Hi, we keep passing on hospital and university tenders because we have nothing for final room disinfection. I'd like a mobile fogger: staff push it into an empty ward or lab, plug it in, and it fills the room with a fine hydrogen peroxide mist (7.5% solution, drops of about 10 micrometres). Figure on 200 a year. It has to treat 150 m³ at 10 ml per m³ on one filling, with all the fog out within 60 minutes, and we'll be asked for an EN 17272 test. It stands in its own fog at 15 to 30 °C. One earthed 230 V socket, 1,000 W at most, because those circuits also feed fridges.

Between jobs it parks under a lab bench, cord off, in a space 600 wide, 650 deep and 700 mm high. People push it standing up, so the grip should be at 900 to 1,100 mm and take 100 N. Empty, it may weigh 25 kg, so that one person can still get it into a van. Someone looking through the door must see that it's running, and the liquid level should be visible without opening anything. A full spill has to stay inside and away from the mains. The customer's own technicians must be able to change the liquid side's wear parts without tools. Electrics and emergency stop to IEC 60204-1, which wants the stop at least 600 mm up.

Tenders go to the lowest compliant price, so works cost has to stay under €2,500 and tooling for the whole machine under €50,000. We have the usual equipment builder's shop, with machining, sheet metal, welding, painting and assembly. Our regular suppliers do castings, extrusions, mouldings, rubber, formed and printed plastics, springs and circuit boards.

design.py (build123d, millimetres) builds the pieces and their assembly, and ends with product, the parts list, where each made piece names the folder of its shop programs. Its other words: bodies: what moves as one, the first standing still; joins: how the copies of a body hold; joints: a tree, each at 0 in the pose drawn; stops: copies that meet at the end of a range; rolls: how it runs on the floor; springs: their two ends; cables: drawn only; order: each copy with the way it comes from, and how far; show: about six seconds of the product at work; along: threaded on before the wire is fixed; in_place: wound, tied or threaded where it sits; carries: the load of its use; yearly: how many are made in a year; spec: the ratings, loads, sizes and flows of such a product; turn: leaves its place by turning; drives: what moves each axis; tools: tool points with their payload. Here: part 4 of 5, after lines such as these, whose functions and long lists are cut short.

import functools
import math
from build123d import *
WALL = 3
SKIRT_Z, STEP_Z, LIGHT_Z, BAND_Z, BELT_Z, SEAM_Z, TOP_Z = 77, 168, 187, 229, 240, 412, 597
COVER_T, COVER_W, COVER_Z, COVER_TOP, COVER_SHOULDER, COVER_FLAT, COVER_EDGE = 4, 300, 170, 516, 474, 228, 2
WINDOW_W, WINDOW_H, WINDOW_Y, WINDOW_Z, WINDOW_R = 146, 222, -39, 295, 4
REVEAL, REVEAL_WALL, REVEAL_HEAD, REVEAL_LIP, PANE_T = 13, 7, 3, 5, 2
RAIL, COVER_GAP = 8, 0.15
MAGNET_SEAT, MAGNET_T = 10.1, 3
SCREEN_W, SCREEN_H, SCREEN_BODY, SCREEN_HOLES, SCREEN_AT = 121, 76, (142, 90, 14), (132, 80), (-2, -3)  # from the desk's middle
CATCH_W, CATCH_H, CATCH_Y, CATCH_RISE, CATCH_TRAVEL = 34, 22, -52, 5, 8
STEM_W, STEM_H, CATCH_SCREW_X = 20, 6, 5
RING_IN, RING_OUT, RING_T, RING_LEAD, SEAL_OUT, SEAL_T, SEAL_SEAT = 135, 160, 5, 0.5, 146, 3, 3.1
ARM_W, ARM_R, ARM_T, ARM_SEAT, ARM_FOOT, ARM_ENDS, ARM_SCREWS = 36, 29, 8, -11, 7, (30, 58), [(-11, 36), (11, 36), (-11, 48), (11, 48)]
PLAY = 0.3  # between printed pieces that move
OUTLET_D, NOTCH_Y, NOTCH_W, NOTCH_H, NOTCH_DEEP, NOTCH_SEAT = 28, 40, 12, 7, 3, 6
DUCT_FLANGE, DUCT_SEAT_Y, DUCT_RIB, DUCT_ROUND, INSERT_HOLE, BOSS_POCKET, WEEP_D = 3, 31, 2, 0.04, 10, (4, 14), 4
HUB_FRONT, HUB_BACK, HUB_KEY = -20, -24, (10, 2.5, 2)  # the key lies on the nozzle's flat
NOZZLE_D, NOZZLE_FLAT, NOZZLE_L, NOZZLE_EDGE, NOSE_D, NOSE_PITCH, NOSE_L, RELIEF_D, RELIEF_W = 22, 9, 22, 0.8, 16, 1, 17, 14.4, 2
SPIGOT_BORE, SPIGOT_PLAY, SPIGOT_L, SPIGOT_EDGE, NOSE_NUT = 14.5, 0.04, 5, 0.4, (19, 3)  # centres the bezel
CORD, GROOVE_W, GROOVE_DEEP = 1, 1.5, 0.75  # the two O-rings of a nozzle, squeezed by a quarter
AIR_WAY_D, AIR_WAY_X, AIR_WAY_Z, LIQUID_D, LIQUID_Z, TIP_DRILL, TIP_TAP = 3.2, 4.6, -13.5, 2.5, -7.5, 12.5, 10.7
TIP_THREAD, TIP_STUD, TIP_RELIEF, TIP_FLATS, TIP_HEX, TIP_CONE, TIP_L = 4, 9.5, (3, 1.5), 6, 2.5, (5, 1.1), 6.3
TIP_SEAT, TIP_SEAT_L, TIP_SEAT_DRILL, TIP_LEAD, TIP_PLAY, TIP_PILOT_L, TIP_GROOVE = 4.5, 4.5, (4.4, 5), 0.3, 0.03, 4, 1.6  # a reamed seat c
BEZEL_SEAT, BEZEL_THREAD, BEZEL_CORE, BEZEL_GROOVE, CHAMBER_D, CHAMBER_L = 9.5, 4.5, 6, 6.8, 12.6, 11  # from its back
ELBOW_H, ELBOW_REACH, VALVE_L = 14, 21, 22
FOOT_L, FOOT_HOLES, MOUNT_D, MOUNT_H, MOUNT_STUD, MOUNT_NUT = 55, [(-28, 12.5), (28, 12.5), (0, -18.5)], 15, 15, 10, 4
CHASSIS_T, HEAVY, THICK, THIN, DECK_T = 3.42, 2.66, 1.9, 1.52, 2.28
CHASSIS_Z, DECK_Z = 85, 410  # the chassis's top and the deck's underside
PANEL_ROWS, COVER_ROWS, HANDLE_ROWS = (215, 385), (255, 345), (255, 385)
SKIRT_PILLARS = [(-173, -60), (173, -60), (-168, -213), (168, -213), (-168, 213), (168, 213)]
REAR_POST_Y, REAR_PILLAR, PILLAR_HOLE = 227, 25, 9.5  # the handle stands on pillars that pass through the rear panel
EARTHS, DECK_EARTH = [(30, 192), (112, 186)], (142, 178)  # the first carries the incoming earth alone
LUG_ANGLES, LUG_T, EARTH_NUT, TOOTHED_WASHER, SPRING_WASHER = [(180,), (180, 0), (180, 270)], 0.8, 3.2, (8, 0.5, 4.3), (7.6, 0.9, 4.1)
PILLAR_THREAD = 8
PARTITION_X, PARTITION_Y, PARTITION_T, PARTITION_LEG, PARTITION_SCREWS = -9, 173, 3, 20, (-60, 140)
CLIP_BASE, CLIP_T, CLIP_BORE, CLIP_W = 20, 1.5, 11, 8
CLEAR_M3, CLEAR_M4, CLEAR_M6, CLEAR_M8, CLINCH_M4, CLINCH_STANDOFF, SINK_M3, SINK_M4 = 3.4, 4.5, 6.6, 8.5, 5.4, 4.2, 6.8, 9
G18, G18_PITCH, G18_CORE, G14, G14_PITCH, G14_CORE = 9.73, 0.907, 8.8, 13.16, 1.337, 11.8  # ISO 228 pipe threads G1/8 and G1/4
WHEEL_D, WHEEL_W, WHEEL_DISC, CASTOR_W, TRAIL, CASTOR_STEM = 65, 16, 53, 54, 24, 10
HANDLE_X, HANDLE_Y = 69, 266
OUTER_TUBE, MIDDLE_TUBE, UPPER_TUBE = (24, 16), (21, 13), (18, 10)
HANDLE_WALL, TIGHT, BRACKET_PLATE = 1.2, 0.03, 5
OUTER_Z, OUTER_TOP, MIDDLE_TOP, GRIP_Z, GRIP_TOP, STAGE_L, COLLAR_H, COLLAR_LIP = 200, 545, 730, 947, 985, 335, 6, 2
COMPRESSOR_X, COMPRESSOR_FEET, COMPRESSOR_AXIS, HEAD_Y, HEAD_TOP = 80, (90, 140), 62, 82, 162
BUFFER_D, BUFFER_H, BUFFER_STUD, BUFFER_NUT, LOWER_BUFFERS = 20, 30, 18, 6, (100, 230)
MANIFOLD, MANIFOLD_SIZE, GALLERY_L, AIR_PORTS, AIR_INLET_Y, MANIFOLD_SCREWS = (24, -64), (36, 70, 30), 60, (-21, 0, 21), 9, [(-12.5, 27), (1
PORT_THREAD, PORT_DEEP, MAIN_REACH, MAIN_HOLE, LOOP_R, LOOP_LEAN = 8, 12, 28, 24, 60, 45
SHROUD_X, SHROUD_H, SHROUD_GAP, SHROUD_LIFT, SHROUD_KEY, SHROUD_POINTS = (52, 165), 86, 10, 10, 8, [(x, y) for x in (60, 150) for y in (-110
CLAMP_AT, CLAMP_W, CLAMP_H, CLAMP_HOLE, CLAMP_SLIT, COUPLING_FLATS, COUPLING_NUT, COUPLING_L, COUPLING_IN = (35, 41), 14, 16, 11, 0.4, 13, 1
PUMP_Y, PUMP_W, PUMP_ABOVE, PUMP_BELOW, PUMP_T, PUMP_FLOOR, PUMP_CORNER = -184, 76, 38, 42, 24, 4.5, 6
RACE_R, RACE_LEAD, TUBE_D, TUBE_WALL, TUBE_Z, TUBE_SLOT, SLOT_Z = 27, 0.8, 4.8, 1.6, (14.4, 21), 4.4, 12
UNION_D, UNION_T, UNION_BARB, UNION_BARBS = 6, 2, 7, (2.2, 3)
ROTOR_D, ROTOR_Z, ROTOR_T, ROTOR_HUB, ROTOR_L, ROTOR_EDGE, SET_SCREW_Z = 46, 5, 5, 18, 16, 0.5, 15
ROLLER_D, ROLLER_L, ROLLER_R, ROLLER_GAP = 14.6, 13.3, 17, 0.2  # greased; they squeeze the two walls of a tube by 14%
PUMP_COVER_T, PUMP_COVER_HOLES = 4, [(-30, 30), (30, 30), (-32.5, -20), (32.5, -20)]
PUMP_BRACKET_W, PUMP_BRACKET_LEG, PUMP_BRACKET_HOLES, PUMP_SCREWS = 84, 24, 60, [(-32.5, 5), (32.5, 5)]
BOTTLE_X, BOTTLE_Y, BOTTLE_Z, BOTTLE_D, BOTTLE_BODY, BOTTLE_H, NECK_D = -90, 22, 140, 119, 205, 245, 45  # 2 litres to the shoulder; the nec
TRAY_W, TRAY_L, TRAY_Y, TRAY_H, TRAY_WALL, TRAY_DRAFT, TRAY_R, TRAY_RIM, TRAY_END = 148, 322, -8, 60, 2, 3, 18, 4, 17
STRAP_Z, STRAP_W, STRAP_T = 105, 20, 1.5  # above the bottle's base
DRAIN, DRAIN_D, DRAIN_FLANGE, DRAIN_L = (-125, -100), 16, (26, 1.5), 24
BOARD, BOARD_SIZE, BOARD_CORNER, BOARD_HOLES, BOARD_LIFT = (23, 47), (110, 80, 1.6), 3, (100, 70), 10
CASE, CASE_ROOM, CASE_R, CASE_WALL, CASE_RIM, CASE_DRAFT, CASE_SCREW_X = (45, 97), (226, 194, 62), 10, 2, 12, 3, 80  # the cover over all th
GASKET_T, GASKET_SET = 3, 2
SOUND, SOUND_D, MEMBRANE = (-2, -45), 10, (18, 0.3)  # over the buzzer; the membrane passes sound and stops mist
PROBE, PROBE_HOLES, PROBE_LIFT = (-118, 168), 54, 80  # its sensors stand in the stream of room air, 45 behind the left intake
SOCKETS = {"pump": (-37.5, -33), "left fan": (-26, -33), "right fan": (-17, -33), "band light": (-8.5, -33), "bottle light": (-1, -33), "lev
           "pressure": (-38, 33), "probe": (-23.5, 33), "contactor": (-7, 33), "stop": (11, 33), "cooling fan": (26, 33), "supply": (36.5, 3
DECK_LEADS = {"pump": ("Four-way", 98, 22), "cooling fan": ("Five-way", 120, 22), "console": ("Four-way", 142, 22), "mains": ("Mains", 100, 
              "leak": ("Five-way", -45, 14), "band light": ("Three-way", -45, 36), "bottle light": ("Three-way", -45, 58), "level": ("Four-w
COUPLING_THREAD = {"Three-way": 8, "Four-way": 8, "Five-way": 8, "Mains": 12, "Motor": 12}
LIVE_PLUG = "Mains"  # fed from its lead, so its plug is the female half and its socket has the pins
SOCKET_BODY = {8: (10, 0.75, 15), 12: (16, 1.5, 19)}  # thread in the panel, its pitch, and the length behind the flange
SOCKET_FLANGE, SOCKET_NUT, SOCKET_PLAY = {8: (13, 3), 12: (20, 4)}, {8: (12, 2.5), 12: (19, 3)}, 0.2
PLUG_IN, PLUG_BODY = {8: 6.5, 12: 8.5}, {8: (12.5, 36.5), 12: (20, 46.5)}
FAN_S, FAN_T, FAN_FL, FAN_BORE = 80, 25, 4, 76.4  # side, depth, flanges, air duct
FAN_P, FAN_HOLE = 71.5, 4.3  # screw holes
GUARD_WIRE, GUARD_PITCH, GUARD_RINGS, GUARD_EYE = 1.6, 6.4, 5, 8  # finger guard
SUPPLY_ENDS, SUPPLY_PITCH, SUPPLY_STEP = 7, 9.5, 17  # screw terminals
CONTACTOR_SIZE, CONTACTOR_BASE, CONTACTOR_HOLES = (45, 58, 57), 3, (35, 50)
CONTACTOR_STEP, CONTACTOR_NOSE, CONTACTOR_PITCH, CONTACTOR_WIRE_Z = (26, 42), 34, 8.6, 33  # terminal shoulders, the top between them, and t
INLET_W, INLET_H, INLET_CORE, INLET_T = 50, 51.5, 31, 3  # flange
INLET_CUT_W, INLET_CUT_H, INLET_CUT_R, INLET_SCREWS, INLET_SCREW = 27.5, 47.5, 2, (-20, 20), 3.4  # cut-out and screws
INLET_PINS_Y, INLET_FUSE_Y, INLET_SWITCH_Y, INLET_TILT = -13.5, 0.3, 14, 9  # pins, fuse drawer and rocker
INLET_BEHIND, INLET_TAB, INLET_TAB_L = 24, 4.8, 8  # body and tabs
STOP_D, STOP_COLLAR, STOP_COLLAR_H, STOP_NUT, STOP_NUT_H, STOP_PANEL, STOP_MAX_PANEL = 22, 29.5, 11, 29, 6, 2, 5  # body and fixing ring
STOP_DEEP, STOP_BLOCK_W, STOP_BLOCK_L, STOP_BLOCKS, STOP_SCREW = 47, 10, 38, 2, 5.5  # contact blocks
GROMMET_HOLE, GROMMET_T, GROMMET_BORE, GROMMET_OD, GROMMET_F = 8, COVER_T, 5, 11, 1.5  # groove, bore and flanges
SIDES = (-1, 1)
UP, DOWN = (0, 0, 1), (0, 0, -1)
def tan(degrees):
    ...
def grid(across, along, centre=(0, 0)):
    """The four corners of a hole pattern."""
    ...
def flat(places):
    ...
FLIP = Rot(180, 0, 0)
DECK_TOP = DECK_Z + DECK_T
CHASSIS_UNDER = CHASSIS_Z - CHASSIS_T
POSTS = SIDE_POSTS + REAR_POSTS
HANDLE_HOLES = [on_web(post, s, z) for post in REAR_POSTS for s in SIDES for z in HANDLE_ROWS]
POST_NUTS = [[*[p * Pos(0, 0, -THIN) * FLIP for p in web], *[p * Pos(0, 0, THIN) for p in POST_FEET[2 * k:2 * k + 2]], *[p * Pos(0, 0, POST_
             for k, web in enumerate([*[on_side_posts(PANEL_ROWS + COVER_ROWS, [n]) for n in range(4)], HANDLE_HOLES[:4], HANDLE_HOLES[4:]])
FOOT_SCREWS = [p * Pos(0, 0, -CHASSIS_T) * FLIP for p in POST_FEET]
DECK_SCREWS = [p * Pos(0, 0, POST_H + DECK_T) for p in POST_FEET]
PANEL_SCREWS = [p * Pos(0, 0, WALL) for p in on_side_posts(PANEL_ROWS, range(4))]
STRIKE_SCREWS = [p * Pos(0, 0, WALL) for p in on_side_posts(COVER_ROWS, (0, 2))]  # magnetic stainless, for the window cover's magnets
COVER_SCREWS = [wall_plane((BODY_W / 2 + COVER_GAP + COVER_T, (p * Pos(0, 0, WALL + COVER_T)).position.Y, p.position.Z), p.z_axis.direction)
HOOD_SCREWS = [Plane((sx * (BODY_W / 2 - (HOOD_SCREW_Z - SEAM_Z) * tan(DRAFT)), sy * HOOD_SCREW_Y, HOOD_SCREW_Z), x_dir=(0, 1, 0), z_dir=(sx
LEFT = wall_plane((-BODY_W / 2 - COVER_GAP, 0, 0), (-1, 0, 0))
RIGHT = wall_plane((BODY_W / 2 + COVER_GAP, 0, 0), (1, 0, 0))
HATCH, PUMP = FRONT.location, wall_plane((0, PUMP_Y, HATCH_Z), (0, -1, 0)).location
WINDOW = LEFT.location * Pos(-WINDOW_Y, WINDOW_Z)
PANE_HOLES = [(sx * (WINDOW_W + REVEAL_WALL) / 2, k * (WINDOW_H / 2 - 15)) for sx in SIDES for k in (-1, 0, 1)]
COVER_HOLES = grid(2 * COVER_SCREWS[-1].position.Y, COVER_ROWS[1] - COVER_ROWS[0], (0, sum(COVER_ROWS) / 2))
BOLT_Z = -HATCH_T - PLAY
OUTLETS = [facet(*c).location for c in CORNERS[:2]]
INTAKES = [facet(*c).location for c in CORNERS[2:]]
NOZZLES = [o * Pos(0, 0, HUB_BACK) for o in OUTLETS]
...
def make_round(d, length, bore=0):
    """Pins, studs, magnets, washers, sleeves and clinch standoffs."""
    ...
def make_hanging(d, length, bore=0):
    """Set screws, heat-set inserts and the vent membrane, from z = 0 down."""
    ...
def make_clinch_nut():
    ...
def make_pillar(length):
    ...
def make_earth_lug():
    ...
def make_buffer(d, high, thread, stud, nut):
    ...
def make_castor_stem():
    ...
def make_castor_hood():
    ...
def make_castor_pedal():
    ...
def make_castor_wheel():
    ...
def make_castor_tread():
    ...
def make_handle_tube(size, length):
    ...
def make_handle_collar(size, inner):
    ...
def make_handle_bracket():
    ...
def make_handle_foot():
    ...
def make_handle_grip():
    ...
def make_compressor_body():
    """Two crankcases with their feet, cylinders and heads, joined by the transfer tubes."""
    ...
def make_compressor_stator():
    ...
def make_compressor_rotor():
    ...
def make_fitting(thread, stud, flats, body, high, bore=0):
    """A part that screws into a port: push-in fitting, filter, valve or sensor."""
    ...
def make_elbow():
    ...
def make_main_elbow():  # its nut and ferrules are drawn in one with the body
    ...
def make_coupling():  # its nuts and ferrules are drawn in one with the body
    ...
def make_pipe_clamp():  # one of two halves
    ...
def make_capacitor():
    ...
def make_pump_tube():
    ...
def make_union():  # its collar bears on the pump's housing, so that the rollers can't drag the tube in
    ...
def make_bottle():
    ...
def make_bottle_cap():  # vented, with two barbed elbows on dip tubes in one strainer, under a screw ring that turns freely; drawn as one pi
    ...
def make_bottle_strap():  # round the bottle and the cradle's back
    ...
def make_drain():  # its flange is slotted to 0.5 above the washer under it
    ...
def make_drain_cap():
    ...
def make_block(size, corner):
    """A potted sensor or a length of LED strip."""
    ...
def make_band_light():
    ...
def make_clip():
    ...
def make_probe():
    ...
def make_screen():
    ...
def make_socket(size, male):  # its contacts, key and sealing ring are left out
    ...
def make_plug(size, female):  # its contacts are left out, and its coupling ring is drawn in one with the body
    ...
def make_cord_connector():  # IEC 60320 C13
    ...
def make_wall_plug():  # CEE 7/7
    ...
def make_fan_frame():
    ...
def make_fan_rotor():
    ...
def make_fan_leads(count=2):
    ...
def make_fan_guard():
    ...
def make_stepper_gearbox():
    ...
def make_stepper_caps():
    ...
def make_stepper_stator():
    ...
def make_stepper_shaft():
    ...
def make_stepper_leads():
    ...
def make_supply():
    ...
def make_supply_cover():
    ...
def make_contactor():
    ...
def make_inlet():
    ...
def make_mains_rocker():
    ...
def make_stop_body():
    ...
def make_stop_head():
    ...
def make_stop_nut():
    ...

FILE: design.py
def make_stop_contacts():
    top = -STOP_MAX_PANEL - STOP_NUT_H - 2
    with BuildPart() as contacts:
        with Locations((0, 0, top - 3)):
            Box(STOP_COLLAR, STOP_COLLAR, 6)  # coupling on the body's end
        fillet(contacts.edges().filter_by(Axis.Z), 2)
        with Locations((0, 0, (top - 6 - STOP_DEEP) / 2)):
            with GridLocations(STOP_BLOCK_W, 0, STOP_BLOCKS, 1):
                Box(STOP_BLOCK_W - 0.3, STOP_BLOCK_L, STOP_DEEP + top - 6)
        with GridLocations(STOP_BLOCK_W, STOP_BLOCK_L, STOP_BLOCKS, 2):
            with Locations((0, 0, 8 - STOP_DEEP)):
                Box(4.5, 12, 4.5, mode=Mode.SUBTRACT)  # the wire goes in at the block's end
        with GridLocations(STOP_BLOCK_W, STOP_BLOCK_L - 10, STOP_BLOCKS, 2):
            with Locations((0, 0, -STOP_DEEP)):
                Cylinder(STOP_SCREW / 2 + 0.5, 6, mode=Mode.SUBTRACT)
            with Locations((0, 0, 2.2 - STOP_DEEP)):
                Cylinder(STOP_SCREW / 2, 2.4)  # terminal screw, sunk
            with Locations((0, 0, 1 - STOP_DEEP)):
                Box(STOP_SCREW, 1, 1.6, mode=Mode.SUBTRACT)
    return contacts.part


def make_grommet():
    with BuildPart() as grommet:
        with Locations((0, 0, GROMMET_F / 2), (0, 0, -GROMMET_T - GROMMET_F / 2)):
            Cylinder(GROMMET_OD / 2, GROMMET_F)
        fillet(grommet.edges(), 0.4 * GROMMET_F)
        with Locations((0, 0, -GROMMET_T / 2)):
            Cylinder(GROMMET_HOLE / 2, GROMMET_T)  # the groove that the panel sits in
        Hole(GROMMET_BORE / 2)
        fillet(grommet.edges().filter_by(GeomType.CIRCLE).filter_by(lambda e: abs(e.radius - GROMMET_BORE / 2) < 0.01), 0.2 * GROMMET_F)
    return grommet.part


# Standard parts by their use: the standard, and the places. Screws in metal threads and plain nuts carry a locking patch.
FASTENERS = {
    "Post nut": ("CLINCH M4", sum(POST_NUTS, [])),
    "Chassis nut": ("CLINCH M4", [Pos(x, y, CHASSIS_UNDER) * FLIP for x, y in CHASSIS_NUTS]),
    "Deck nut": ("CLINCH M4", DECK_NUTS),
    "Bracket nut": ("CLINCH M4", [*[p * Pos(0, 0, -THICK) * FLIP for p in BRACKET_HOLES], *[Pos(x, y, DECK_Z - THICK) * FLIP for x, y in PUMP_BRACKET_POINTS]]),
    "Clamp nut": ("CLINCH M4", CLAMP_NUTS),
    "Board standoff": ("STANDOFF M3x10", [Pos(x, y, DECK_Z) for x, y in grid(*BOARD_HOLES, BOARD)]),
    "Earth stud": ("STUD M4x16", [*[Pos(x, y, CHASSIS_UNDER) for x, y in EARTHS], Pos(*DECK_EARTH, DECK_Z)]),
    "Earth nut": ("ISO4032 M4", [*[seat * Pos(0, 0, TOOTHED_WASHER[1]) for seat in EARTH_SEATS], *[top * Pos(0, 0, SPRING_WASHER[1]) for top in LUG_TOPS]]),
    "Castor nut": ("ISO7040 M10", [s * Pos(0, 0, CHASSIS_T) for s in SWIVELS]),
    "Buffer nut": ("ISO7040 M6", [b * Pos(0, 0, BUFFER_H + HEAVY) for b in BUFFERS[:4]]),
    "Capacitor nut": ("ISO4032 M8", [CAPACITOR_AT * Pos(0, 0, -HEAVY) * FLIP]),
    "Cooling fan nut": ("ISO10511 M4", [FANS[2] * Pos(x, y, -GUARD_WIRE) * FLIP for x, y in FAN_POINTS]),
    "Inlet nut": ("ISO4032 M3", [INLET_AT * Pos(x, 0, -WALL) * FLIP for x in INLET_SCREWS]),
    "Duct nut": ("ISO10511 M4", [b * Pos(x, y, DUCT_FLANGE) for b in BRACKETS for x, y in FAN_POINTS]),
    "Grille insert": ("INSERT M3x4", [o * Pos(0, NOTCH_Y, -NOTCH_SEAT) for o in OUTLETS]),
    "Roller pin": ("ISO2338 4x18", [r * Pos(0, 0, ROTOR_Z) for r in ROLLER_AXES]),
    "Cover magnet": ("MAGNET 10x3", [LEFT.location * Pos(x, y, MAGNET_T) * FLIP for x, y in COVER_HOLES]),
    "Rotor set screw": ("ISO4026 M3x6", [PUMP * Pos(0, -ROTOR_HUB / 2, SET_SCREW_Z) * Rot(90, 0, 0)]),
    "Foot screw": ("ISO7380 M4x8", FOOT_SCREWS),
    "Deck screw": ("ISO7380 M4x8", DECK_SCREWS),
    "Bracket screw": ("ISO7380 M4x10", [Pos(x, y, DECK_TOP) for x, y in PUMP_BRACKET_POINTS]),
    "Mount screw": ("ISO7380 M4x16", [Pos(x, y, DECK_Z) * FLIP for x, y in flat(MOUNTS)]),
    "Skirt screw": ("ISO7380 M4x10", [Pos(x, y, STEP_Z) for x, y in SKIRT_PILLARS]),
    "Tray screw": ("ISO7380 M4x8", [Pos(x, y, CHASSIS_Z + TRAY_H + TRAY_WALL) for x, y in TRAY_POINTS]),
    "Partition screw": ("ISO7380 M4x10", [Pos(x, y, CHASSIS_Z + PARTITION_T) for x, y in PARTITION_POINTS]),
    "Buffer screw": ("ISO7380 M6x8", [b * Pos(0, 0, -(CHASSIS_T if k < 4 else HEAVY)) * FLIP for k, b in enumerate(BUFFERS)]),
    "Panel screw": ("ISO10642 M4x8", PANEL_SCREWS),
    "Strike screw": ("ISO10642 M4x8", STRIKE_SCREWS),

    "Hood screw": ("ISO10642 M4x10", HOOD_SCREWS),
    "Cover screw": ("ISO7380 M4x12", COVER_SCREWS),
    "Handle screw": ("ISO4762 M4x12", [p * Pos(0, 0, REAR_PILLAR + BRACKET_PLATE) for p in HANDLE_HOLES]),
    "Fan screw": ("ISO7045 M4x40", [f * Pos(x, y, FAN_T) for f in FANS[:2] for x, y in FAN_POINTS]),
    "Cooling fan screw": ("ISO7045 M4x40", [FANS[2] * Pos(x, y, FAN_T + COVER_T) for x, y in FAN_POINTS]),
    "Inlet screw": ("ISO10642 M3x10", [INLET_AT * Pos(x, 0, 3.16) for x in INLET_SCREWS]),
    "Grille screw": ("ISO7045 M3x8", [o * Pos(0, NOTCH_Y, -NOTCH_DEEP) for o in OUTLETS]),
    "Motor screw": ("ISO10642 M3x10", [PUMP * Pos(x, y, PUMP_FLOOR - 0.04) for x, y in GEARBOX_HOLES]),
    "Pump screw": ("ISO7380 M4x10", [PUMP * Pos(x, y, -THICK) * FLIP for x, y in PUMP_SCREWS]),
    "Pump cover screw": ("DIN464 M3x12", [PUMP * Pos(x, y, PUMP_T + PUMP_COVER_T) for x, y in PUMP_COVER_HOLES]),
    "Manifold screw": ("ISO4762 M4x40", [Pos(x, y, DECK_TOP + GASKET_SET + MANIFOLD_SIZE[2]) for x, y in MANIFOLD_POINTS]),
    "Unit screw": ("ISO7045 M4x10", [*[Pos(x, y, DECK_TOP + CONTACTOR_BASE) for x, y in CONTACTOR_POINTS], *[Pos(x, y, DECK_TOP + PROBE_LIFT + 3) for x, y in PROBE_POINTS]]),
    "Electrics screw": ("ISO7380 M4x10", [Pos(x, y, DECK_TOP + GASKET_SET + CASE_WALL) for x, y in CASE_POINTS]),
    "Clamp screw": ("ISO4762 M4x20", [c * Pos(0, -CLAMP_HOLE, -CLAMP_H) * FLIP for c in CLAMPS]),
    "Shroud screw": ("ISO7380 M4x6", [Pos(x, y, DECK_Z - SHROUD_LIFT - THIN) * FLIP for x, y in SHROUD_POINTS]),
    "Supply screw": ("ISO7045 M3x4", SUPPLY_FEET),
    "Board screw": ("ISO7045 M3x8", [Pos(x, y, BOARD_TOP) for x, y in grid(*BOARD_HOLES, BOARD)]),
    "Screen screw": ("ISO7380 M3x10", [SCREEN * Pos(x, y) for x, y in grid(*SCREEN_HOLES)]),
    "Console screw": ("FORMING 3x16", [RIGHT.location * Pos(x, y, 0.04) * FLIP for x, y in CONSOLE_POINTS]),
    "Pane screw": ("TAPPING 2.2x6.5", [WINDOW * Pos(x, y, -REVEAL - PANE_T) * FLIP for x, y in PANE_HOLES]),
    "Catch screw": ("TAPPING 2.2x9.5", [HATCH * Pos(s * CATCH_SCREW_X, CATCH_Y, BOLT_Z - 3.5) * FLIP for s in SIDES]),
    "Arm screw": ("TAPPING 2.9x13", [HATCH * Pos(x, y, ARM_SEAT - ARM_FOOT) * FLIP for x, y in ARM_SCREWS]),
}
NUTS = {"ISO4032 M3": (3, 5.5, 2.4), "ISO4032 M4": (4, 7, 3.2), "ISO4032 M8": (8, 13, 6.8), "ISO10511 M4": (4, 7, 3.2, 5), "ISO7040 M6": (6, 10, 5.2, 7), "ISO7040 M10": (10, 16, 8.4, 11.4)}


@functools.cache
def standard(name):
    kind, size = name.split()
    if name in NUTS:
        return make_nut(*NUTS[name])
    if kind == "CLINCH":
        return make_clinch_nut()
    d, length = map(float, size.lstrip("M").split("x"))
    if kind in (*HEADS, "FORMING"):
        return make_screw(kind if kind in HEADS else "ISO10642", d, length)
    return {"DIN464": lambda: make_thumb_screw(d, length), "STANDOFF": lambda: make_round(CLINCH_STANDOFF, length, d), "INSERT": lambda: make_hanging(d + 1, length, d), "ISO4026": lambda: make_hanging(d, length)}.get(kind, lambda: make_round(d, length))()


def placed(piece, places):
    return [place * piece for place in places]


def fasteners(use):
    name, places = FASTENERS[use]
    return placed(standard(name), places)


def sockets(kind):
    return placed(make_socket(COUPLING_THREAD[kind], kind == LIVE_PLUG), [seat for its, seat, _ in LEADS.values() if its == kind])


def plugs(kind):
    size = COUPLING_THREAD[kind]
    return placed(make_plug(size, kind == LIVE_PLUG), [seat * Pos(0, 0, SOCKET_FLANGE[size][1]) for its, seat, _ in LEADS.values() if its == kind])


def socket_nuts(size):
    return placed(make_nut(SOCKET_BODY[size][0], *SOCKET_NUT[size]), [seat * Pos(0, 0, -panel) * FLIP for kind, seat, panel in LEADS.values() if COUPLING_THREAD[kind] == size])


if __name__ == "__main__":
    assembly = Compound(children=[
        Pos(0, 0, CHASSIS_UNDER) * make_chassis(),  # Chassis-1
        *placed(make_post(), POSTS),  # Post
        Pos(0, 0, DECK_Z) * make_deck(),  # Deck-1
        Pos(PARTITION_X, 0, CHASSIS_Z) * make_partition(),  # Partition-1
        Location() * make_skirt(),  # Skirt-1
        Location() * make_front_panel(),  # Front panel-1
        Rot(0, 0, 180) * make_rear_panel(),  # Rear panel-1
        Location() * make_hood(),  # Hood-1
        *placed(make_diffuser(), [Pos(0, 0, STEP_Z + PLAY), Pos(0, 0, STEP_Z + PLAY) * Rot(0, 0, 180)]),  # Diffuser
        LEFT.location * make_window_cover(),  # Window cover-1
        WINDOW * make_window_frame(),  # Window frame-1
        WINDOW * Pos(0, 0, -REVEAL - PANE_T) * make_pane(),  # Pane-1
        LEFT.location * Pos(0, STEP_Z + RAIL / 2, -RAIL / 2) * make_cover_rail(),  # Cover rail-1
        WINDOW * Pos(WINDOW_W / 2, -WINDOW_H / 2, COVER_T) * make_sill(),  # Sill-1
        RIGHT.location * make_service_cover(),  # Service cover-1
        CONSOLE * make_console(),  # Console-1
        CONSOLE * make_louvre(),  # Louvre-1
        CONSOLE * Pos(0, 0, -GASKET_SET) * make_console_gasket(),  # Console gasket-1
        CONSOLE * FILTER_SLOT * make_mist_filter(),  # Mist filter-1
        SCREEN * Pos(0, 0, -WALL - GASKET_SET) * make_screen_gasket(),  # Screen gasket-1
        *placed(make_outlet_grille(), OUTLETS),  # Outlet grille
        *placed(make_intake_grille(), INTAKES),  # Intake grille
        HATCH * make_hatch(),  # Hatch-1
        HATCH * make_hatch_frame(),  # Hatch frame-1
        HATCH * Pos(0, 0, -WALL - SEAL_SEAT) * make_hatch_seal(),  # Hatch seal-1
        HINGE * make_hinge_arm(),  # Hinge arm-1
        *placed(make_stay_barrel(), STAYS),  # Stay barrel
        *placed(make_stay_shaft(), STAYS),  # Stay shaft
        HATCH * Pos(0, CATCH_Y) * make_catch(),  # Catch-1
        HATCH * make_catch_bolt(),  # Catch bolt-1
        SPRING * make_catch_spring(),  # Catch spring-1
        *placed(make_nozzle_bracket(), BRACKETS),  # Nozzle bracket
        *placed(make_duct(), OUTLETS),  # Duct
        *placed(make_nozzle(), NOZZLES),  # Nozzle
        *placed(make_nozzle_tip(), TIPS),  # Nozzle tip
        *placed(make_nut(NOSE_D, *NOSE_NUT), [o * Pos(0, 0, HUB_FRONT) for o in OUTLETS]),  # Nozzle nut
        *placed(make_bezel(), BEZELS),  # Bezel
        *placed(make_o_ring(SPIGOT_BORE), [b * Pos(0, 0, BEZEL_GROOVE + GROOVE_W / 2) for b in BEZELS]),  # Bezel O-ring
        *placed(make_o_ring(TIP_SEAT - 2 * GROOVE_DEEP), [t * Pos(0, 0, -TIP_GROOVE - GROOVE_W / 2) for t in TIPS]),  # Tip O-ring
        *placed(make_outlet_pan(), PANS),  # Outlet pan
        *placed(make_buffer(MOUNT_D, MOUNT_H, 4, MOUNT_STUD, MOUNT_NUT), MOUNTS),  # Outlet mount
        PUMP * make_pump_bracket(),  # Pump bracket-1
        PUMP * make_pump_housing(),  # Pump housing-1
        PUMP * Pos(0, 0, ROTOR_Z) * make_pump_rotor(),  # Pump rotor-1
        *placed(make_roller(), [r * Pos(0, 0, ROTOR_Z + ROTOR_T + ROLLER_GAP) for r in ROLLER_AXES]),  # Roller
        PUMP * Pos(0, 0, PUMP_T) * make_pump_cover(),  # Pump cover-1
        Pos(BOTTLE_X, TRAY_Y, CHASSIS_Z) * make_drip_tray(),  # Drip tray-1
        Pos(BOTTLE_X, BOTTLE_Y, CHASSIS_Z + TRAY_WALL) * make_cradle(),  # Cradle-1
        GUTTER * make_pump_gutter(),  # Pump gutter-1
        COIL_AT * make_aftercooler(),  # Aftercooler-1
        SHROUD * make_shroud(),  # Shroud-1
        CASE_AT * make_electrics_cover(),  # Electrics cover-1
        Pos(*CASE, DECK_TOP + GASKET_SET - CASE_WALL) * SOUND_AT * make_hanging(*MEMBRANE),  # Vent membrane-1
        Pos(*CASE, DECK_TOP) * make_cover_gasket(),  # Cover gasket-1
        Pos(COMPRESSOR_X, 0, SUBBASE_Z) * make_sub_base(),  # Sub-base-1
        MANIFOLD_AT * make_manifold(),  # Manifold-1
        MANIFOLD_AT * Pos(0, 0, -GASKET_SET) * make_manifold_gasket(),  # Manifold gasket-1
        Pos(*BOARD, DECK_Z + BOARD_LIFT) * make_control_board(),  # Control board-1
        *placed(make_castor_stem(), SWIVELS),  # Castor stem
        *placed(make_castor_hood(), SWIVELS),  # Castor hood
        *placed(make_castor_pedal(), SWIVELS[2:]),  # Castor pedal
        *placed(make_castor_wheel(), WHEELS),  # Castor wheel
        *placed(make_castor_tread(), WHEELS),  # Castor tread
        *placed(make_handle_tube(OUTER_TUBE, OUTER_TOP - COLLAR_LIP - OUTER_Z), [t * Pos(0, 0, OUTER_Z) for t in HANDLE_TUBES]),  # Outer tube
        *placed(make_handle_collar(OUTER_TUBE, MIDDLE_TUBE), [t * Pos(0, 0, OUTER_TOP - COLLAR_H) for t in HANDLE_TUBES]),  # Outer collar
        *placed(make_handle_bracket(), [t * Pos(0, 0, z) for t in HANDLE_TUBES for z in HANDLE_ROWS]),  # Handle bracket
        Pos(0, HANDLE_Y, OUTER_Z) * make_handle_foot(),  # Handle foot-1
        *placed(make_handle_tube(MIDDLE_TUBE, STAGE_L), [t * Pos(0, 0, MIDDLE_TOP - COLLAR_LIP - STAGE_L) for t in HANDLE_TUBES]),  # Middle tube
        *placed(make_handle_collar(MIDDLE_TUBE, UPPER_TUBE), [t * Pos(0, 0, MIDDLE_TOP - COLLAR_H) for t in HANDLE_TUBES]),  # Middle collar
        *placed(make_handle_tube(UPPER_TUBE, STAGE_L), [t * Pos(0, 0, GRIP_Z - STAGE_L) for t in HANDLE_TUBES]),  # Upper tube
        Pos(0, HANDLE_Y, GRIP_Z) * make_handle_grip(),  # Handle grip-1
        COMPRESSOR * make_compressor_body(),  # Compressor body-1
        COMPRESSOR * make_compressor_stator(),  # Compressor stator-1
        CRANK * make_compressor_rotor(),  # Compressor rotor-1
        CAPACITOR_AT * make_capacitor(),  # Capacitor-1
        *placed(make_buffer(BUFFER_D, BUFFER_H, 6, BUFFER_STUD, BUFFER_NUT), BUFFERS),  # Buffer
        FILTER_AT * make_fitting(G14, 8, 17, 48, 40),  # Intake filter-1
        *placed(make_main_elbow(), MAIN_FITTINGS),  # Main fitting
        *placed(make_fitting(G18, 6, 13, 11.8, 19, 6), AIR_OUTLETS[:2]),  # Air fitting
        *placed(make_fitting(G18, 6, 13, 12, 36), AIR_OUTLETS[2:]),  # Relief valve
        COUPLING * make_coupling(),  # Coupling-1
        *placed(make_pipe_clamp(), CLAMP_HALVES),  # Pipe clamp
        SENSOR_AT * make_fitting(G18, 6, 17, 16, 30),  # Pressure sensor-1
        *placed(make_elbow(), ELBOWS),  # Air elbow
        *placed(make_fitting(5, 4, 9, 8.8, VALVE_L, 4), VALVES),  # Check valve
        *placed(make_fan_frame(), FANS[:2]),  # Fan frame
        *placed(make_fan_rotor(), FANS[:2]),  # Fan rotor
        *placed(make_fan_leads(), FANS[:2]),  # Fan leads
        FANS[2] * make_fan_frame(),  # Cooling fan frame-1
        FANS[2] * make_fan_rotor(),  # Cooling fan rotor-1
        FANS[2] * make_fan_leads(3),  # Cooling fan leads-1
        FANS[2] * FLIP * make_fan_guard(),  # Fan guard-1
        *placed(make_round(7, FAN_T - 2 * FAN_FL, FAN_HOLE), [f * Pos(x, y, FAN_FL) for f in FANS for x, y in FAN_POINTS]),  # Fan sleeve
        STEPPER_AT * make_stepper_gearbox(),  # Stepper gearbox-1
        STEPPER_AT * make_stepper_caps(),  # Stepper caps-1
        STEPPER_AT * make_stepper_stator(),  # Stepper stator-1
        STEPPER_AT * make_stepper_leads(),  # Stepper leads-1
        STEPPER_AT * Rot(0, 0, 90) * make_stepper_shaft(),  # Stepper shaft-1
        *placed(make_pump_tube(), [PUMP * Pos(0, 0, z) for z in TUBE_Z]),  # Pump tube
        *placed(make_union(), UNIONS),  # Hose union
        Pos(BOTTLE_X, BOTTLE_Y, BOTTLE_Z) * make_bottle(),  # Bottle-1
        Pos(BOTTLE_X, BOTTLE_Y, BOTTLE_Z + BOTTLE_H) * make_bottle_cap(),  # Bottle cap-1
        Pos(BOTTLE_X, BOTTLE_Y, BOTTLE_Z + STRAP_Z) * make_bottle_strap(),  # Bottle strap-1
        DRAIN_AT * make_drain(),  # Drain-1
        Pos(*DRAIN, CHASSIS_UNDER) * FLIP * make_nut(DRAIN_D, 22, 5),  # Drain nut-1
        DRAIN_AT * Pos(0, 0, -DRAIN_L) * make_drain_cap(),  # Drain cap-1
        LEVEL_SENSOR * make_block((26, 26, 10), 6),  # Level sensor-1
        LEAK_SENSOR * make_block((30, 20, 9), 3),  # Leak sensor-1
        PROBE_AT * make_probe(),  # Room probe-1
        *placed(make_band_light(), [Location(), Rot(0, 0, 180)]),  # Band light
        BOTTLE_LIGHT * make_block((10, 200, 2), 0.5),  # Bottle light-1
        SUPPLY_AT * make_supply(),  # Supply-1
        SUPPLY_AT * make_supply_cover(),  # Supply cover-1
        CONTACTOR_AT * make_contactor(),  # Contactor-1
        SCREEN * Pos(0, 0, -WALL - GASKET_SET) * make_screen(),  # Touch panel-1
        INLET_AT * make_inlet(),  # Inlet-1
        ROCKER * Rot(0, -INLET_TILT, 0) * make_mains_rocker(),  # Mains rocker-1
        INLET_AT * Pos(0, INLET_PINS_Y, INLET_T) * make_cord_connector(),  # Cord connector-1
        WALL_PLUG * make_wall_plug(),  # Wall plug-1
        STOP * make_stop_body(),  # Stop body-1
        STOP * make_stop_head(),  # Stop head-1
        STOP * Pos(0, 0, STOP_PANEL - WALL) * make_stop_nut(),  # Stop nut-1
        STOP * make_stop_contacts(),  # Stop contacts-1
        GROMMET * make_grommet(),  # Grommet-1
        *sockets("Three-way"),  # Three-way socket
        *plugs("Three-way"),  # Three-way plug
        *sockets("Four-way"),  # Four-way socket
        *plugs("Four-way"),  # Four-way plug
        *sockets("Five-way"),  # Five-way socket
        *plugs("Five-way"),  # Five-way plug
        *sockets("Mains"),  # Mains socket
        *plugs("Mains"),  # Mains plug
        *sockets("Motor"),  # Motor socket
        *plugs("Motor"),  # Motor plug
        *socket_nuts(8),  # Socket nut
        *socket_nuts(12),  # Mains socket nut
        *placed(make_clip(), CLIPS),  # Cable clip
        *placed(make_earth_lug(), LUGS),  # Earth lug
        *placed(make_round(*TOOTHED_WASHER), EARTH_SEATS),  # Toothed washer
        *placed(make_round(*SPRING_WASHER), LUG_TOPS),  # Spring washer
        *placed(make_pillar(STEP_Z - WALL - CHASSIS_Z), [Pos(x, y, CHASSIS_Z) for x, y in SKIRT_PILLARS]),  # Skirt pillar
        *placed(make_pillar(TRAY_H), [Pos(x, y, CHASSIS_Z) for x, y in TRAY_POINTS]),  # Tray pillar
        *placed(make_pillar(REAR_PILLAR), HANDLE_HOLES),  # Handle pillar
        *placed(make_pillar(PROBE_LIFT), [Pos(x, y, DECK_TOP) for x, y in PROBE_POINTS]),  # Probe pillar
        *placed(make_pillar(SHROUD_LIFT), [Pos(x, y, DECK_Z) * FLIP for x, y in SHROUD_POINTS]),  # Clamp pillar
        *fasteners("Post nut"),  # Post nut
        *fasteners("Chassis nut"),  # Chassis nut
        *fasteners("Deck nut"),  # Deck nut
        *fasteners("Bracket nut"),  # Bracket nut
        *fasteners("Clamp nut"),  # Clamp nut
        *fasteners("Board standoff"),  # Board standoff
        *fasteners("Earth stud"),  # Earth stud
        *fasteners("Earth nut"),  # Earth nut
        *fasteners("Castor nut"),  # Castor nut
        *fasteners("Buffer nut"),  # Buffer nut
        *fasteners("Capacitor nut"),  # Capacitor nut
        *fasteners("Cooling fan nut"),  # Cooling fan nut
        *fasteners("Inlet nut"),  # Inlet nut
        *fasteners("Duct nut"),  # Duct nut
        *fasteners("Grille insert"),  # Grille insert
        *fasteners("Roller pin"),  # Roller pin
        *fasteners("Cover magnet"),  # Cover magnet
        *fasteners("Rotor set screw"),  # Rotor set screw
        *fasteners("Foot screw"),  # Foot screw
        *fasteners("Deck screw"),  # Deck screw
        *fasteners("Bracket screw"),  # Bracket screw
        *fasteners("Mount screw"),  # Mount screw
        *fasteners("Skirt screw"),  # Skirt screw
        *fasteners("Tray screw"),  # Tray screw
        *fasteners("Partition screw"),  # Partition screw
        *fasteners("Buffer screw"),  # Buffer screw
        *fasteners("Panel screw"),  # Panel screw
        *fasteners("Strike screw"),  # Strike screw
        *fasteners("Hood screw"),  # Hood screw
        *fasteners("Cover screw"),  # Cover screw
        *fasteners("Handle screw"),  # Handle screw
        *fasteners("Fan screw"),  # Fan screw
        *fasteners("Cooling fan screw"),  # Cooling fan screw
        *fasteners("Inlet screw"),  # Inlet screw
        *fasteners("Grille screw"),  # Grille screw
        *fasteners("Motor screw"),  # Motor screw
        *fasteners("Pump screw"),  # Pump screw
        *fasteners("Pump cover screw"),  # Pump cover screw
        *fasteners("Manifold screw"),  # Manifold screw
        *fasteners("Unit screw"),  # Unit screw
        *fasteners("Electrics screw"),  # Electrics screw
        *fasteners("Clamp screw"),  # Clamp screw
        *fasteners("Shroud screw"),  # Shroud screw
        *fasteners("Supply screw"),  # Supply screw
        *fasteners("Board screw"),  # Board screw
        *fasteners("Screen screw"),  # Screen screw
        *fasteners("Console screw"),  # Console screw
        *fasteners("Pane screw"),  # Pane screw
        *fasteners("Catch screw"),  # Catch screw
        *fasteners("Arm screw"),  # Arm screw
    ])


def n(piece, *numbers):
    """Names of copies; all of a fastener's if no numbers are given."""
    return [f"{piece}-{k}" for k in numbers or range(1, len(FASTENERS[piece][1]) + 1 if piece in FASTENERS else 2)]


def xyz(place, *local):
    return [round(v, 3) for v in (place * Pos(*local or (0, 0, 0))).position]


def way(place, z=1):
    return [round(z * v, 6) for v in place.z_axis.direction]


def put(names, towards=UP, travel=40):
    return {"put": names, "from": list(towards), "travel": travel}


def driven(use, *numbers):
    """Steps that bring fasteners in, each along its own axis; those with one axis go together."""
    ways = {}
    for name in n(use, *numbers):
        ways.setdefault(tuple(way(FASTENERS[use][1][int(name.rpartition("-")[2]) - 1])), []).append(name)
    return [put(names, towards, 45 if FASTENERS[use][0][-3:] in ("x35", "x40", "x50") else 20) for towards, names in ways.items()]


def group(name, steps, towards=UP, travel=100, path=None):
    return [{"group": name, "steps": steps}, {"put": ["@" + name], "path": path} if path else put(["@" + name], towards, travel)]


def first(*pieces):
    return {"put": [name if name[-1].isdigit() else name + "-1" for name in pieces]}


def thread(male, d, pitch, start, end):
    return {"male": male, "d": d, "pitch": pitch, "from": list(start), "to": list(end)}


def stud(d, pitch, length):
    return [thread(True, d, pitch, (0, 0, 0), (0, 0, -length))]


def tapped(d, pitch, places, deep):
    return [thread(False, d, pitch, xyz(p), xyz(p, 0, 0, -deep)) for p in places]


def made(name, material, finish, **more):
    return {name: {"folder": name.lower().replace(" ", "_").replace("-", "_"), "material": material, "finish": finish, **more}}


def bought(name, what, material, finish, grams, **more):
    return {name: {"bought": what, "material": material, "finish": finish, "grams": grams, **more}}


def pillar(name, length, grams):
    return bought(name, f"male-female hexagon standoff M4 x {length} + {PILLAR_THREAD}, stainless", "stainless steel 303", STEEL, grams, threads=stud(4, 0.7, PILLAR_THREAD) + tapped(4, 0.7, [Pos(0, 0, length)], PILLAR_THREAD))

def coupler(kind, what, *grams):
    """A socket for a panel, and the plug that is screwed to it."""
    size = COUPLING_THREAD[kind]
    (body, pitch, behind), mouth = SOCKET_BODY[size], Pos(0, 0, SOCKET_FLANGE[size][1])
    if kind == LIVE_PLUG:
        socket, on_socket = "male panel connector", [thread(True, size, 1, xyz(mouth), xyz(mouth, 0, 0, PLUG_IN[size]))]
        plug, on_plug = "female cable connector", tapped(size, 1, [FLIP], PLUG_IN[size] + 0.5)
    else:
        socket, on_socket = "panel socket", tapped(size, 1, [mouth], PLUG_IN[size] + 0.5)
        plug, on_plug = "cable plug", stud(size, 1, PLUG_IN[size])
    return {**bought(f"{kind} socket", f"{socket} M{size}, {what}, IP67, with sealing ring and wires", "brass and PA6 V0", "nickel", grams[0], threads=stud(body, pitch, behind) + on_socket),
            **bought(f"{kind} plug", f"{plug} M{size}, {what}, IP67", "brass and PA6 V0", BLACK, grams[1], threads=on_plug)}


def socket_nut(name, size, grams):
    body, pitch, _ = SOCKET_BODY[size]
    return bought(name, f"thin hexagon nut M{body} x {pitch}, {SOCKET_NUT[size][0]} across flats", "brass", "nickel", grams, threads=tapped(body, pitch, [FLIP], SOCKET_NUT[size][1]))


def fastener(use, name):
    if name.startswith(("INSERT", "MAGNET")):
        return {"bought": name}
    if name.startswith("FORMING"):
        return {"bought": "countersunk thread-forming screw for plastics " + name.split()[1], "material": "stainless steel 304", "finish": STEEL, "threads": [thread(True, 3, -1.1, (0, 0, -2), (0, 0, -16))]}
    if name.startswith("DIN464"):
        return {"bought": "knurled thumb screw " + name, "material": "stainless steel 303", "finish": STEEL, "threads": stud(3, 0.5, 12)}
    return {"bought": name, "material": "stainless steel 420" if name.startswith(HARD) or use == "Strike screw" else "stainless steel 304", "finish": "black stainless steel" if use == "Grille screw" else STEEL}


def hinge(name, on, place, **more):
    return {"name": name, "type": "hinge", "on": on, "moves": name, "at": xyz(place), "axis": way(place), **more}


def slide(name, on, at, axis, travel, **more):
    return {"name": name, "type": "slide", "on": on, "moves": name, "at": list(at), "axis": list(axis), "range": travel, **more}


def run(d, finish, *points, bend=3.6):
    """A cable or hose along straight runs, with bends of so many diameters' radius between them."""
    points = [Vector(*p) for p in points]
    ways = [(b - a).normalized() for a, b in zip(points, points[1:])]
    through = [(points[0], ways[0])]
    for corner, a, b in zip(points[1:], ways, ways[1:]):
        reach = bend * d * tan(a.get_angle(b) / 2)
        through += [(corner - a * reach, a), (corner + b * reach, b)]
    through.append((points[-1], ways[-1]))
    return {"d": d, "finish": finish, "through": [["frame", [round(v, 1) for v in p], [round(v, 3) for v in w]] for p, w in through]}


def board_plug(name, rise=30, dx=0):
    """The last two points of wires that end in a plug on the board."""
    x, y = BOARD[0] + SOCKETS[name][0] + dx, BOARD[1] + SOCKETS[name][1]
    return (x, y, BOARD_TOP + rise), (x, y, BOARD_TOP)


def tail(lead, out=0, x=0, y=0):
    """Where a lead leaves its plug."""
    kind, seat, _ = LEADS[lead]
    return xyz(seat, x, y, SOCKET_FLANGE[COUPLING_THREAD[kind]][1] + PLUG_BODY[COUPLING_THREAD[kind]][1] + out)


def pins(lead, out=0, x=0, y=0):
    """Where the wires leave a socket's back."""
    kind, seat, _ = LEADS[lead]
    return xyz(seat, x, y, -SOCKET_BODY[COUPLING_THREAD[kind]][2] - out)


def pigtail(lead, rise, *via, plug=None, x=0):
    """A socket's wires, over the board at a height to their plug on it."""
    z = BOARD_TOP + rise
    bend = pins(lead, z - pins(lead)[2] if lead in DECK_LEADS else 10, x)
    return run(2.2, GREY, pins(lead, 0, x), bend, *[(*point, z) for point in via], *board_plug(plug or lead, rise))


def lead_from(lead, *points, d=3.5):
    return run(d, GREY, tail(lead), tail(lead, 3.8 * d), *points)


def lying(d, finish, *points):
    """A cord that finds its own curve through the points."""
    points = [Vector(*p) for p in points]
    ways = [(b - a).normalized() for a, b in zip(points, points[1:])]
    ways = [ways[0], *[(a + b).normalized() for a, b in zip(ways, ways[1:])], ways[-1]]
    return {"d": d, "finish": finish, "through": [["frame", [round(v, 1) for v in p], [round(v, 3) for v in w]] for p, w in zip(points, ways)]}


def terminal(k, out=0, up=0):
    """In front of the supply's terminals, from the back: L, N, earth, two minus, two plus."""
    return xyz(SUPPLY_AT, 60 + out, 16.25 - k * SUPPLY_PITCH, 19 + up)


def pole(k, side, out=0, up=0):
    """In front of the contactor's terminals, from the left: two poles, with the line at the back and the motor in front; the coil's two are the last in front."""
    return xyz(CONTACTOR_AT, (k - 2) * CONTACTOR_PITCH, side * (CONTACTOR_NOSE / 2 + out), CONTACTOR_WIRE_Z + up)


def inlet_tab(x, y, out=0):
    return xyz(INLET_AT, x, y, -INLET_BEHIND - INLET_TAB_L - out)


WHITE, STEEL, BLACK, CLEAR_HOSE = "#e4e6e4 paint", "stainless steel", "black plastic", "#e8f0e8 plastic"
BROWN, BLUE, YELLOW, GREY = "#6b3d1e plastic", "#2455b0 plastic", "#b5c91e plastic", "dark grey plastic"
CASTOR = "twin-wheel medical castor 65, M10 x 15, 50 kg, the rear ones with a pedal brake"
HANDLE = "telescopic trolley handle, three stages, with friction bushes, lock pins and release button"
PISTON = "oil-free twin rocking-piston compressor with capacitor-run motor, 230 V 560 W, 0.4 kW at the shaft, 1400 rpm, 90 l/min at 2.5 bar, thermal cut-out"
FAN = "brushless fan motor with axial impeller and frame, 80 x 80 x 25, 24 V 2.4 W, 64 m3/h, coated against mist"
COOLING_FAN = "brushless fan motor with axial impeller and frame, 80 x 80 x 25, 24 V 6 W, 7400 rpm, 124 m3/h, 175 Pa, with tacho lead, coated against mist"
STAY = "friction torque hinge, embedded, barrel 8 x 12, shaft 4 with a flat, 0.15 N m"
STEPPER = "stepper gear motor, NEMA 17, 42 x 40, 1.68 A, 0.39 N m, with planetary gearbox 5.18:1, D shaft 8 for 100 N sideways"
PSU = "enclosed power supply 24 V 108 W, 4.5 A, 129 x 97 x 30"
C14 = "IEC appliance inlet with switch and fuse, C14, 10 A, screwed"
E_STOP = "emergency stop button 22 mm, 40 mm head, twist release, 2 NC, IP66, with a seal under its collar"
CASTOR_NAMES = ("front left", "front right", "rear left", "rear right")
FAN_NAMES = ("left fan", "right fan", "cooling fan")
FAN_COPIES = [[f"{name} {part}-{k}" for part in ("frame", "rotor", "leads")] for name, k in (("Fan", 1), ("Fan", 2), ("Cooling fan", 1))]
HANDLE_FIXED = [*n("Outer tube", 1, 2), *n("Outer collar", 1, 2), *n("Handle bracket", 1, 2, 3, 4), "Handle foot-1"]
HANDLE_MIDDLE, HANDLE_UPPER = [[f"Middle tube-{k}", f"Middle collar-{k}"] for k in (1, 2)], [*n("Upper tube", 1, 2), "Handle grip-1"]
OUT, BACK, LEFTWARD, RIGHTWARD = (0, -1, 0), (0, 1, 0), (-1, 0, 0), (1, 0, 0)
PUMP_IN, PUMP_OUT = [[xyz(union, 0, 0, -UNION_T - UNION_BARB) for union in UNIONS[k::2]] for k in (0, 1)]
HARD = ("CLINCH", "STANDOFF", "STUD")  # harder than the sheet that they are pressed into
MOTOR_SIDE = [xyz(COMPRESSOR, 42, y, COMPRESSOR_AXIS + math.sqrt(53 ** 2 - 42 ** 2)) for y in (-8, 0, 22, 34, 42)]  # line, neutral, earth, and the capacitor's two
COUPLING_END = xyz(COUPLING, 0, 0, COUPLING_L)
LOOP_X, LOOP_Z = COUPLING_END[0] - 2 * LOOP_R - 2, 144
LOOP_START = xyz(MAIN_FITTINGS[0], MAIN_REACH, 0, MAIN_H)
STOP_WIRES = [xyz(STOP, STOP_BLOCK_W / 2, STOP_BLOCK_L / 2 + out, 8 - STOP_DEEP) for out in (71, 0)]


def clipped(k, along, up=0, out=0):
    """A point on the line through a cable clip."""
    return xyz(CLIPS[k], along, up, CLIP_T + CLIP_BORE / 2 + 0.5 + out)


def castor(k):
    return [f"Castor stem-{k}", f"Castor hood-{k}", *n("Castor wheel", 2 * k - 1, 2 * k), *n("Castor tread", 2 * k - 1, 2 * k), *([f"Castor pedal-{k - 2}"] if k > 2 else [])]


def fan_steps(k, towards):
    sleeves = [put(n("Fan sleeve", 4 * k - 3 + j), (FANS[k - 1] * Rot(0, 0, math.degrees(math.atan2(y, x)))).x_axis.direction, 15) for j, (x, y) in enumerate(FAN_POINTS)]
    return group(f"fan {k}", [first(*FAN_COPIES[k - 1]), *sleeves], towards, 40)


def outlet_steps(k):
    aim, back, side, four, three = way(OUTLETS[k - 1]), way(OUTLETS[k - 1], -1), way(VALVES[k - 1]), range(4 * k - 3, 4 * k + 1), range(3 * k - 2, 3 * k + 1)
    return [first(f"Duct-{k}"), *driven("Grille insert", k),
            *group(f"nozzle {k}", [first(f"Nozzle-{k}"), put(n("Check valve", k), side), put(n("Air elbow", k), back)], back), put(n("Nozzle nut", k), aim),
            *group(f"tip {k}", [first(f"Nozzle tip-{k}"), put(n("Tip O-ring", k), back, 15)], aim, 40), *group(f"bezel {k}", [first(f"Bezel-{k}"), put(n("Bezel O-ring", k), back, 15)], aim, 40),
            *group(f"bracket {k}", [first(f"Nozzle bracket-{k}"), *driven("Bracket nut", *three)], back), *fan_steps(k, back), *driven("Fan screw", *four), *driven("Duct nut", *four[2:]),
            {"put": n("Duct nut", *four[:2]), "path": [[round(11 * v, 3) for v in aim], [round(-40 * v, 3) for v in side]]}, put(n("Outlet mount", *three), DOWN, 20)]


def earth_steps(k, *lugs):
    return [put(n("Toothed washer", k)), *driven("Earth nut", k), *[put(n("Earth lug", j)) for j in lugs], put(n("Spring washer", k)), *driven("Earth nut", k + 3)]


def coupler_part(lead, part):
    """The name of a lead's socket, plug or nut."""
    kinds = [kind for kind, _, _ in LEADS.values()][:list(LEADS).index(lead) + 1]
    if part != "nut":
        return f"{kinds[-1]} {part}-{kinds.count(kinds[-1])}"
    sizes = [COUPLING_THREAD[kind] for kind in kinds]
    return f"{'Socket' if sizes[-1] == 8 else 'Mains socket'} nut-{sizes.count(sizes[-1])}"


def socket_steps(leads):
    return [step for lead in leads for step in (put([coupler_part(lead, "socket")], way(LEADS[lead][1]), 25), put([coupler_part(lead, "nut")], way(LEADS[lead][1], -1), 20))]


def plugged(*leads):
    return [put([coupler_part(lead, "plug")], way(LEADS[lead][1]), 12) for lead in leads]


product = {
    "name": "Mobile hydrogen peroxide room fogger",
    "yearly": 200,
    "pieces": {
        **made("Hood", "ABS V0", WHITE), **made("Front panel", "ABS V0", WHITE), **made("Rear panel", "ABS V0", WHITE), **made("Skirt", "ABS V0", "#0c2f6e paint"),
        **made("Window cover", "ABS", WHITE), **made("Service cover", "ABS V0", WHITE), **made("Cover rail", "ABS", "white plastic"), **made("Sill", "ABS", WHITE),
        **made("Console", "resin", WHITE), **made("Louvre", "resin", WHITE), **made("Console gasket", "foam", "grey foam"), **made("Screen gasket", "foam", "grey foam"), **made("Manifold gasket", "foam", "grey foam"),
        **made("Window frame", "resin", WHITE), **made("Pane", "acrylic", "clear"), **made("Diffuser", "acrylic", "#19f58c plastic"),
        **made("Outlet grille", "resin", WHITE), **made("Intake grille", "resin", WHITE),
        **made("Hatch", "resin", WHITE), **made("Catch", "resin", WHITE), **made("Catch bolt", "PETG", "white plastic"),
        **made("Hatch frame", "resin", "white plastic"), **made("Hinge arm", "resin", "white plastic"), **made("Hatch seal", "foam", "grey foam"), **made("Catch spring", "stainless spring steel 301", STEEL),
        **made("Chassis", "aluminium 5052-H32", "aluminium"), **made("Post", "stainless steel 304", STEEL), **made("Deck", "aluminium 5052-H32", "aluminium"), **made("Sub-base", "stainless steel 304", STEEL),
        **made("Nozzle bracket", "stainless steel 304", STEEL), **made("Pump bracket", "stainless steel 304", STEEL), **made("Partition", "ABS V0", BLACK),
        **made("Duct", "ABS", "light grey plastic"), **made("Outlet pan", "resin", "white plastic"), **made("Bezel", "aluminium 6061-T6", "dark grey anodised aluminium", threads=tapped(NOSE_D, NOSE_PITCH, [FLIP], BEZEL_THREAD)),
        **made("Nozzle", "stainless steel 316", STEEL, threads=[thread(True, NOSE_D, NOSE_PITCH, (0, 0, NOSE_L - SPIGOT_L), (0, 0, RELIEF_W)), *tapped(TIP_THREAD, 0.7, [Pos(0, 0, NOSE_L - TIP_SEAT_DRILL[1])], TIP_TAP - TIP_SEAT_DRILL[1])]),
        **made("Nozzle tip", "stainless steel 316", STEEL, threads=[thread(True, TIP_THREAD, 0.7, (0, 0, -TIP_PILOT_L - TIP_RELIEF[1]), (0, 0, -TIP_STUD))]),
        **made("Pump gutter", "resin", "white plastic"), **made("Aftercooler", "aluminium 3003-H14", "aluminium"), **made("Shroud", "aluminium 5052-H32", "aluminium"),
        **made("Electrics cover", "ABS V0", "light grey plastic"), **made("Cover gasket", "foam", "grey foam"),
        **made("Pump housing", "PVC", GREY), **made("Pump cover", "acrylic", "clear"), **made("Pump rotor", "aluminium 6061-T6", "aluminium"), **made("Roller", "acetal (POM)", "white plastic"),
        **made("Drip tray", "PETG", GREY), **made("Cradle", "PETG", "#0fa548 plastic"), **made("Manifold", "aluminium 6061-T6", "aluminium"), **made("Control board", "FR4", "green"),
        **bought("Castor stem", CASTOR, "steel", "zinc steel", 25, threads=[thread(True, CASTOR_STEM, 1.5, (0, 0, 0), (0, 0, 15))]), **bought("Castor hood", CASTOR, "PA6", "#d8d8d2 plastic", 75),
        **bought("Castor pedal", CASTOR, "PA6", GREY, 6), **bought("Castor wheel", CASTOR, "PA6", "#d8d8d2 plastic", 32), **bought("Castor tread", CASTOR, "polyurethane", "#1c1c1c plastic", 17),
        **bought("Outer tube", HANDLE, "aluminium", "aluminium", 76), **bought("Outer collar", HANDLE, "acetal", BLACK, 4), **bought("Handle bracket", HANDLE, "PA6", BLACK, 12), **bought("Handle foot", HANDLE, "PA6", BLACK, 35),
        **bought("Middle tube", HANDLE, "aluminium", "aluminium", 65), **bought("Middle collar", HANDLE, "acetal", BLACK, 4), **bought("Upper tube", HANDLE, "aluminium", "aluminium", 62), **bought("Handle grip", HANDLE, "PA6", BLACK, 75),
        **bought("Compressor body", PISTON, "die-cast aluminium", "aluminium", 2100,
                 threads=tapped(6, 1, [Pos(x, y) * FLIP for x, y in grid(*COMPRESSOR_FEET)], BUFFER_STUD + 2) + tapped(G14, G14_PITCH, [COMPRESSOR.inverse() * p for p in (FILTER_AT, MAIN_FITTINGS[0])], 10)),
        **bought("Compressor stator", PISTON, "laminated steel and copper", "black paint", 2700), **bought("Compressor rotor", PISTON, "steel", GREY, 1300),
        **bought("Capacitor", "motor run capacitor 16 uF 450 V, safety class S2, potted, with a moulded-in lead, M8 stud", "PP V0", "white plastic", 109, threads=stud(8, 1.25, 10)),
        **bought("Buffer", "rubber buffer 20 x 30 M6, stud and tapped hole, 40 Shore A, 20 N/mm", "steel plates with bonded rubber", "black rubber", 24,
                 threads=[thread(True, 6, 1, (0, 0, BUFFER_H), (0, 0, BUFFER_H + BUFFER_STUD)), *tapped(6, 1, [FLIP], BUFFER_NUT)]),
        **bought("Outlet mount", "rubber buffer 15 x 15 M4, stud and tapped hole, EPDM of 40 Shore A on stainless plates, 30 N/mm", "stainless plates with bonded rubber", "black rubber", 6,
                 threads=[thread(True, 4, 0.7, (0, 0, MOUNT_H), (0, 0, MOUNT_H + MOUNT_STUD)), *tapped(4, 0.7, [FLIP], MOUNT_NUT)]),
        **bought("Mist filter", "coalescing filter cassette 228 x 171 x 10, washable knitted fleece in a frame, class G4", "PP fabric", "light grey plastic", 45),
        **bought("Bezel O-ring", "O-ring 14.5 x 1, FKM 75", "rubber FKM", "black rubber", 0.07), **bought("Tip O-ring", "O-ring 3 x 1, FKM 75", "rubber FKM", "black rubber", 0.02),
        **bought("Intake filter", "intake filter and silencer G1/4", "PP", BLACK, 30, threads=stud(G14, G14_PITCH, 8)),
        **bought("Main fitting", "positionable compression elbow G1/4 for 8 mm tube, with FKM seal and support sleeve", "stainless steel 316", STEEL, 48, threads=stud(G14, G14_PITCH, 7)),
        **bought("Coupling", "compression union for 8 mm tube, with two ferrules and support sleeves", "stainless steel 316", STEEL, 24),
        **bought("Pipe clamp", "half of a pipe clamp for 8 mm tube, DIN 3015, one screw", "aluminium", "aluminium", 5.5),
        **bought("Air fitting", "push-in fitting G1/8 for 6 mm tube, all metal with FKM seals, to 150 C", "brass", "nickel", 14, threads=stud(G18, G18_PITCH, 6)),
        **bought("Air elbow", "push-in swivel elbow G1/8 for 6 mm tube, all metal with FKM seals, to 150 C", "stainless steel 316", STEEL, 22, threads=stud(G18, G18_PITCH, 6)),
        **bought("Relief valve", "relief valve G1/8, set to 3.5 bar", "brass", "brass", 30, threads=stud(G18, G18_PITCH, 6)),
        **bought("Pressure sensor", "pressure and temperature sensor G1/8, 0 to 5 bar, 0 to 125 C, 24 V, two outputs 0 to 10 V", "stainless steel", STEEL, 40, threads=stud(G18, G18_PITCH, 6)),
        **bought("Check valve", "check valve M5 with a union nut for 4 mm tube, FKM seals", "stainless steel 316", STEEL, 7, threads=stud(5, 0.8, 4)),
        **bought("Fan frame", FAN, "pbt, glass-filled", BLACK, 43.5), **bought("Fan rotor", FAN, "pbt, glass-filled, on a steel ring magnet", GREY, 30),
        **bought("Fan leads", FAN, "copper wire in pvc", "red and black plastic", 0.18), **bought("Fan sleeve", "spacer sleeve 4.3 x 7 x 17", "PA6", "white plastic", 0.5),
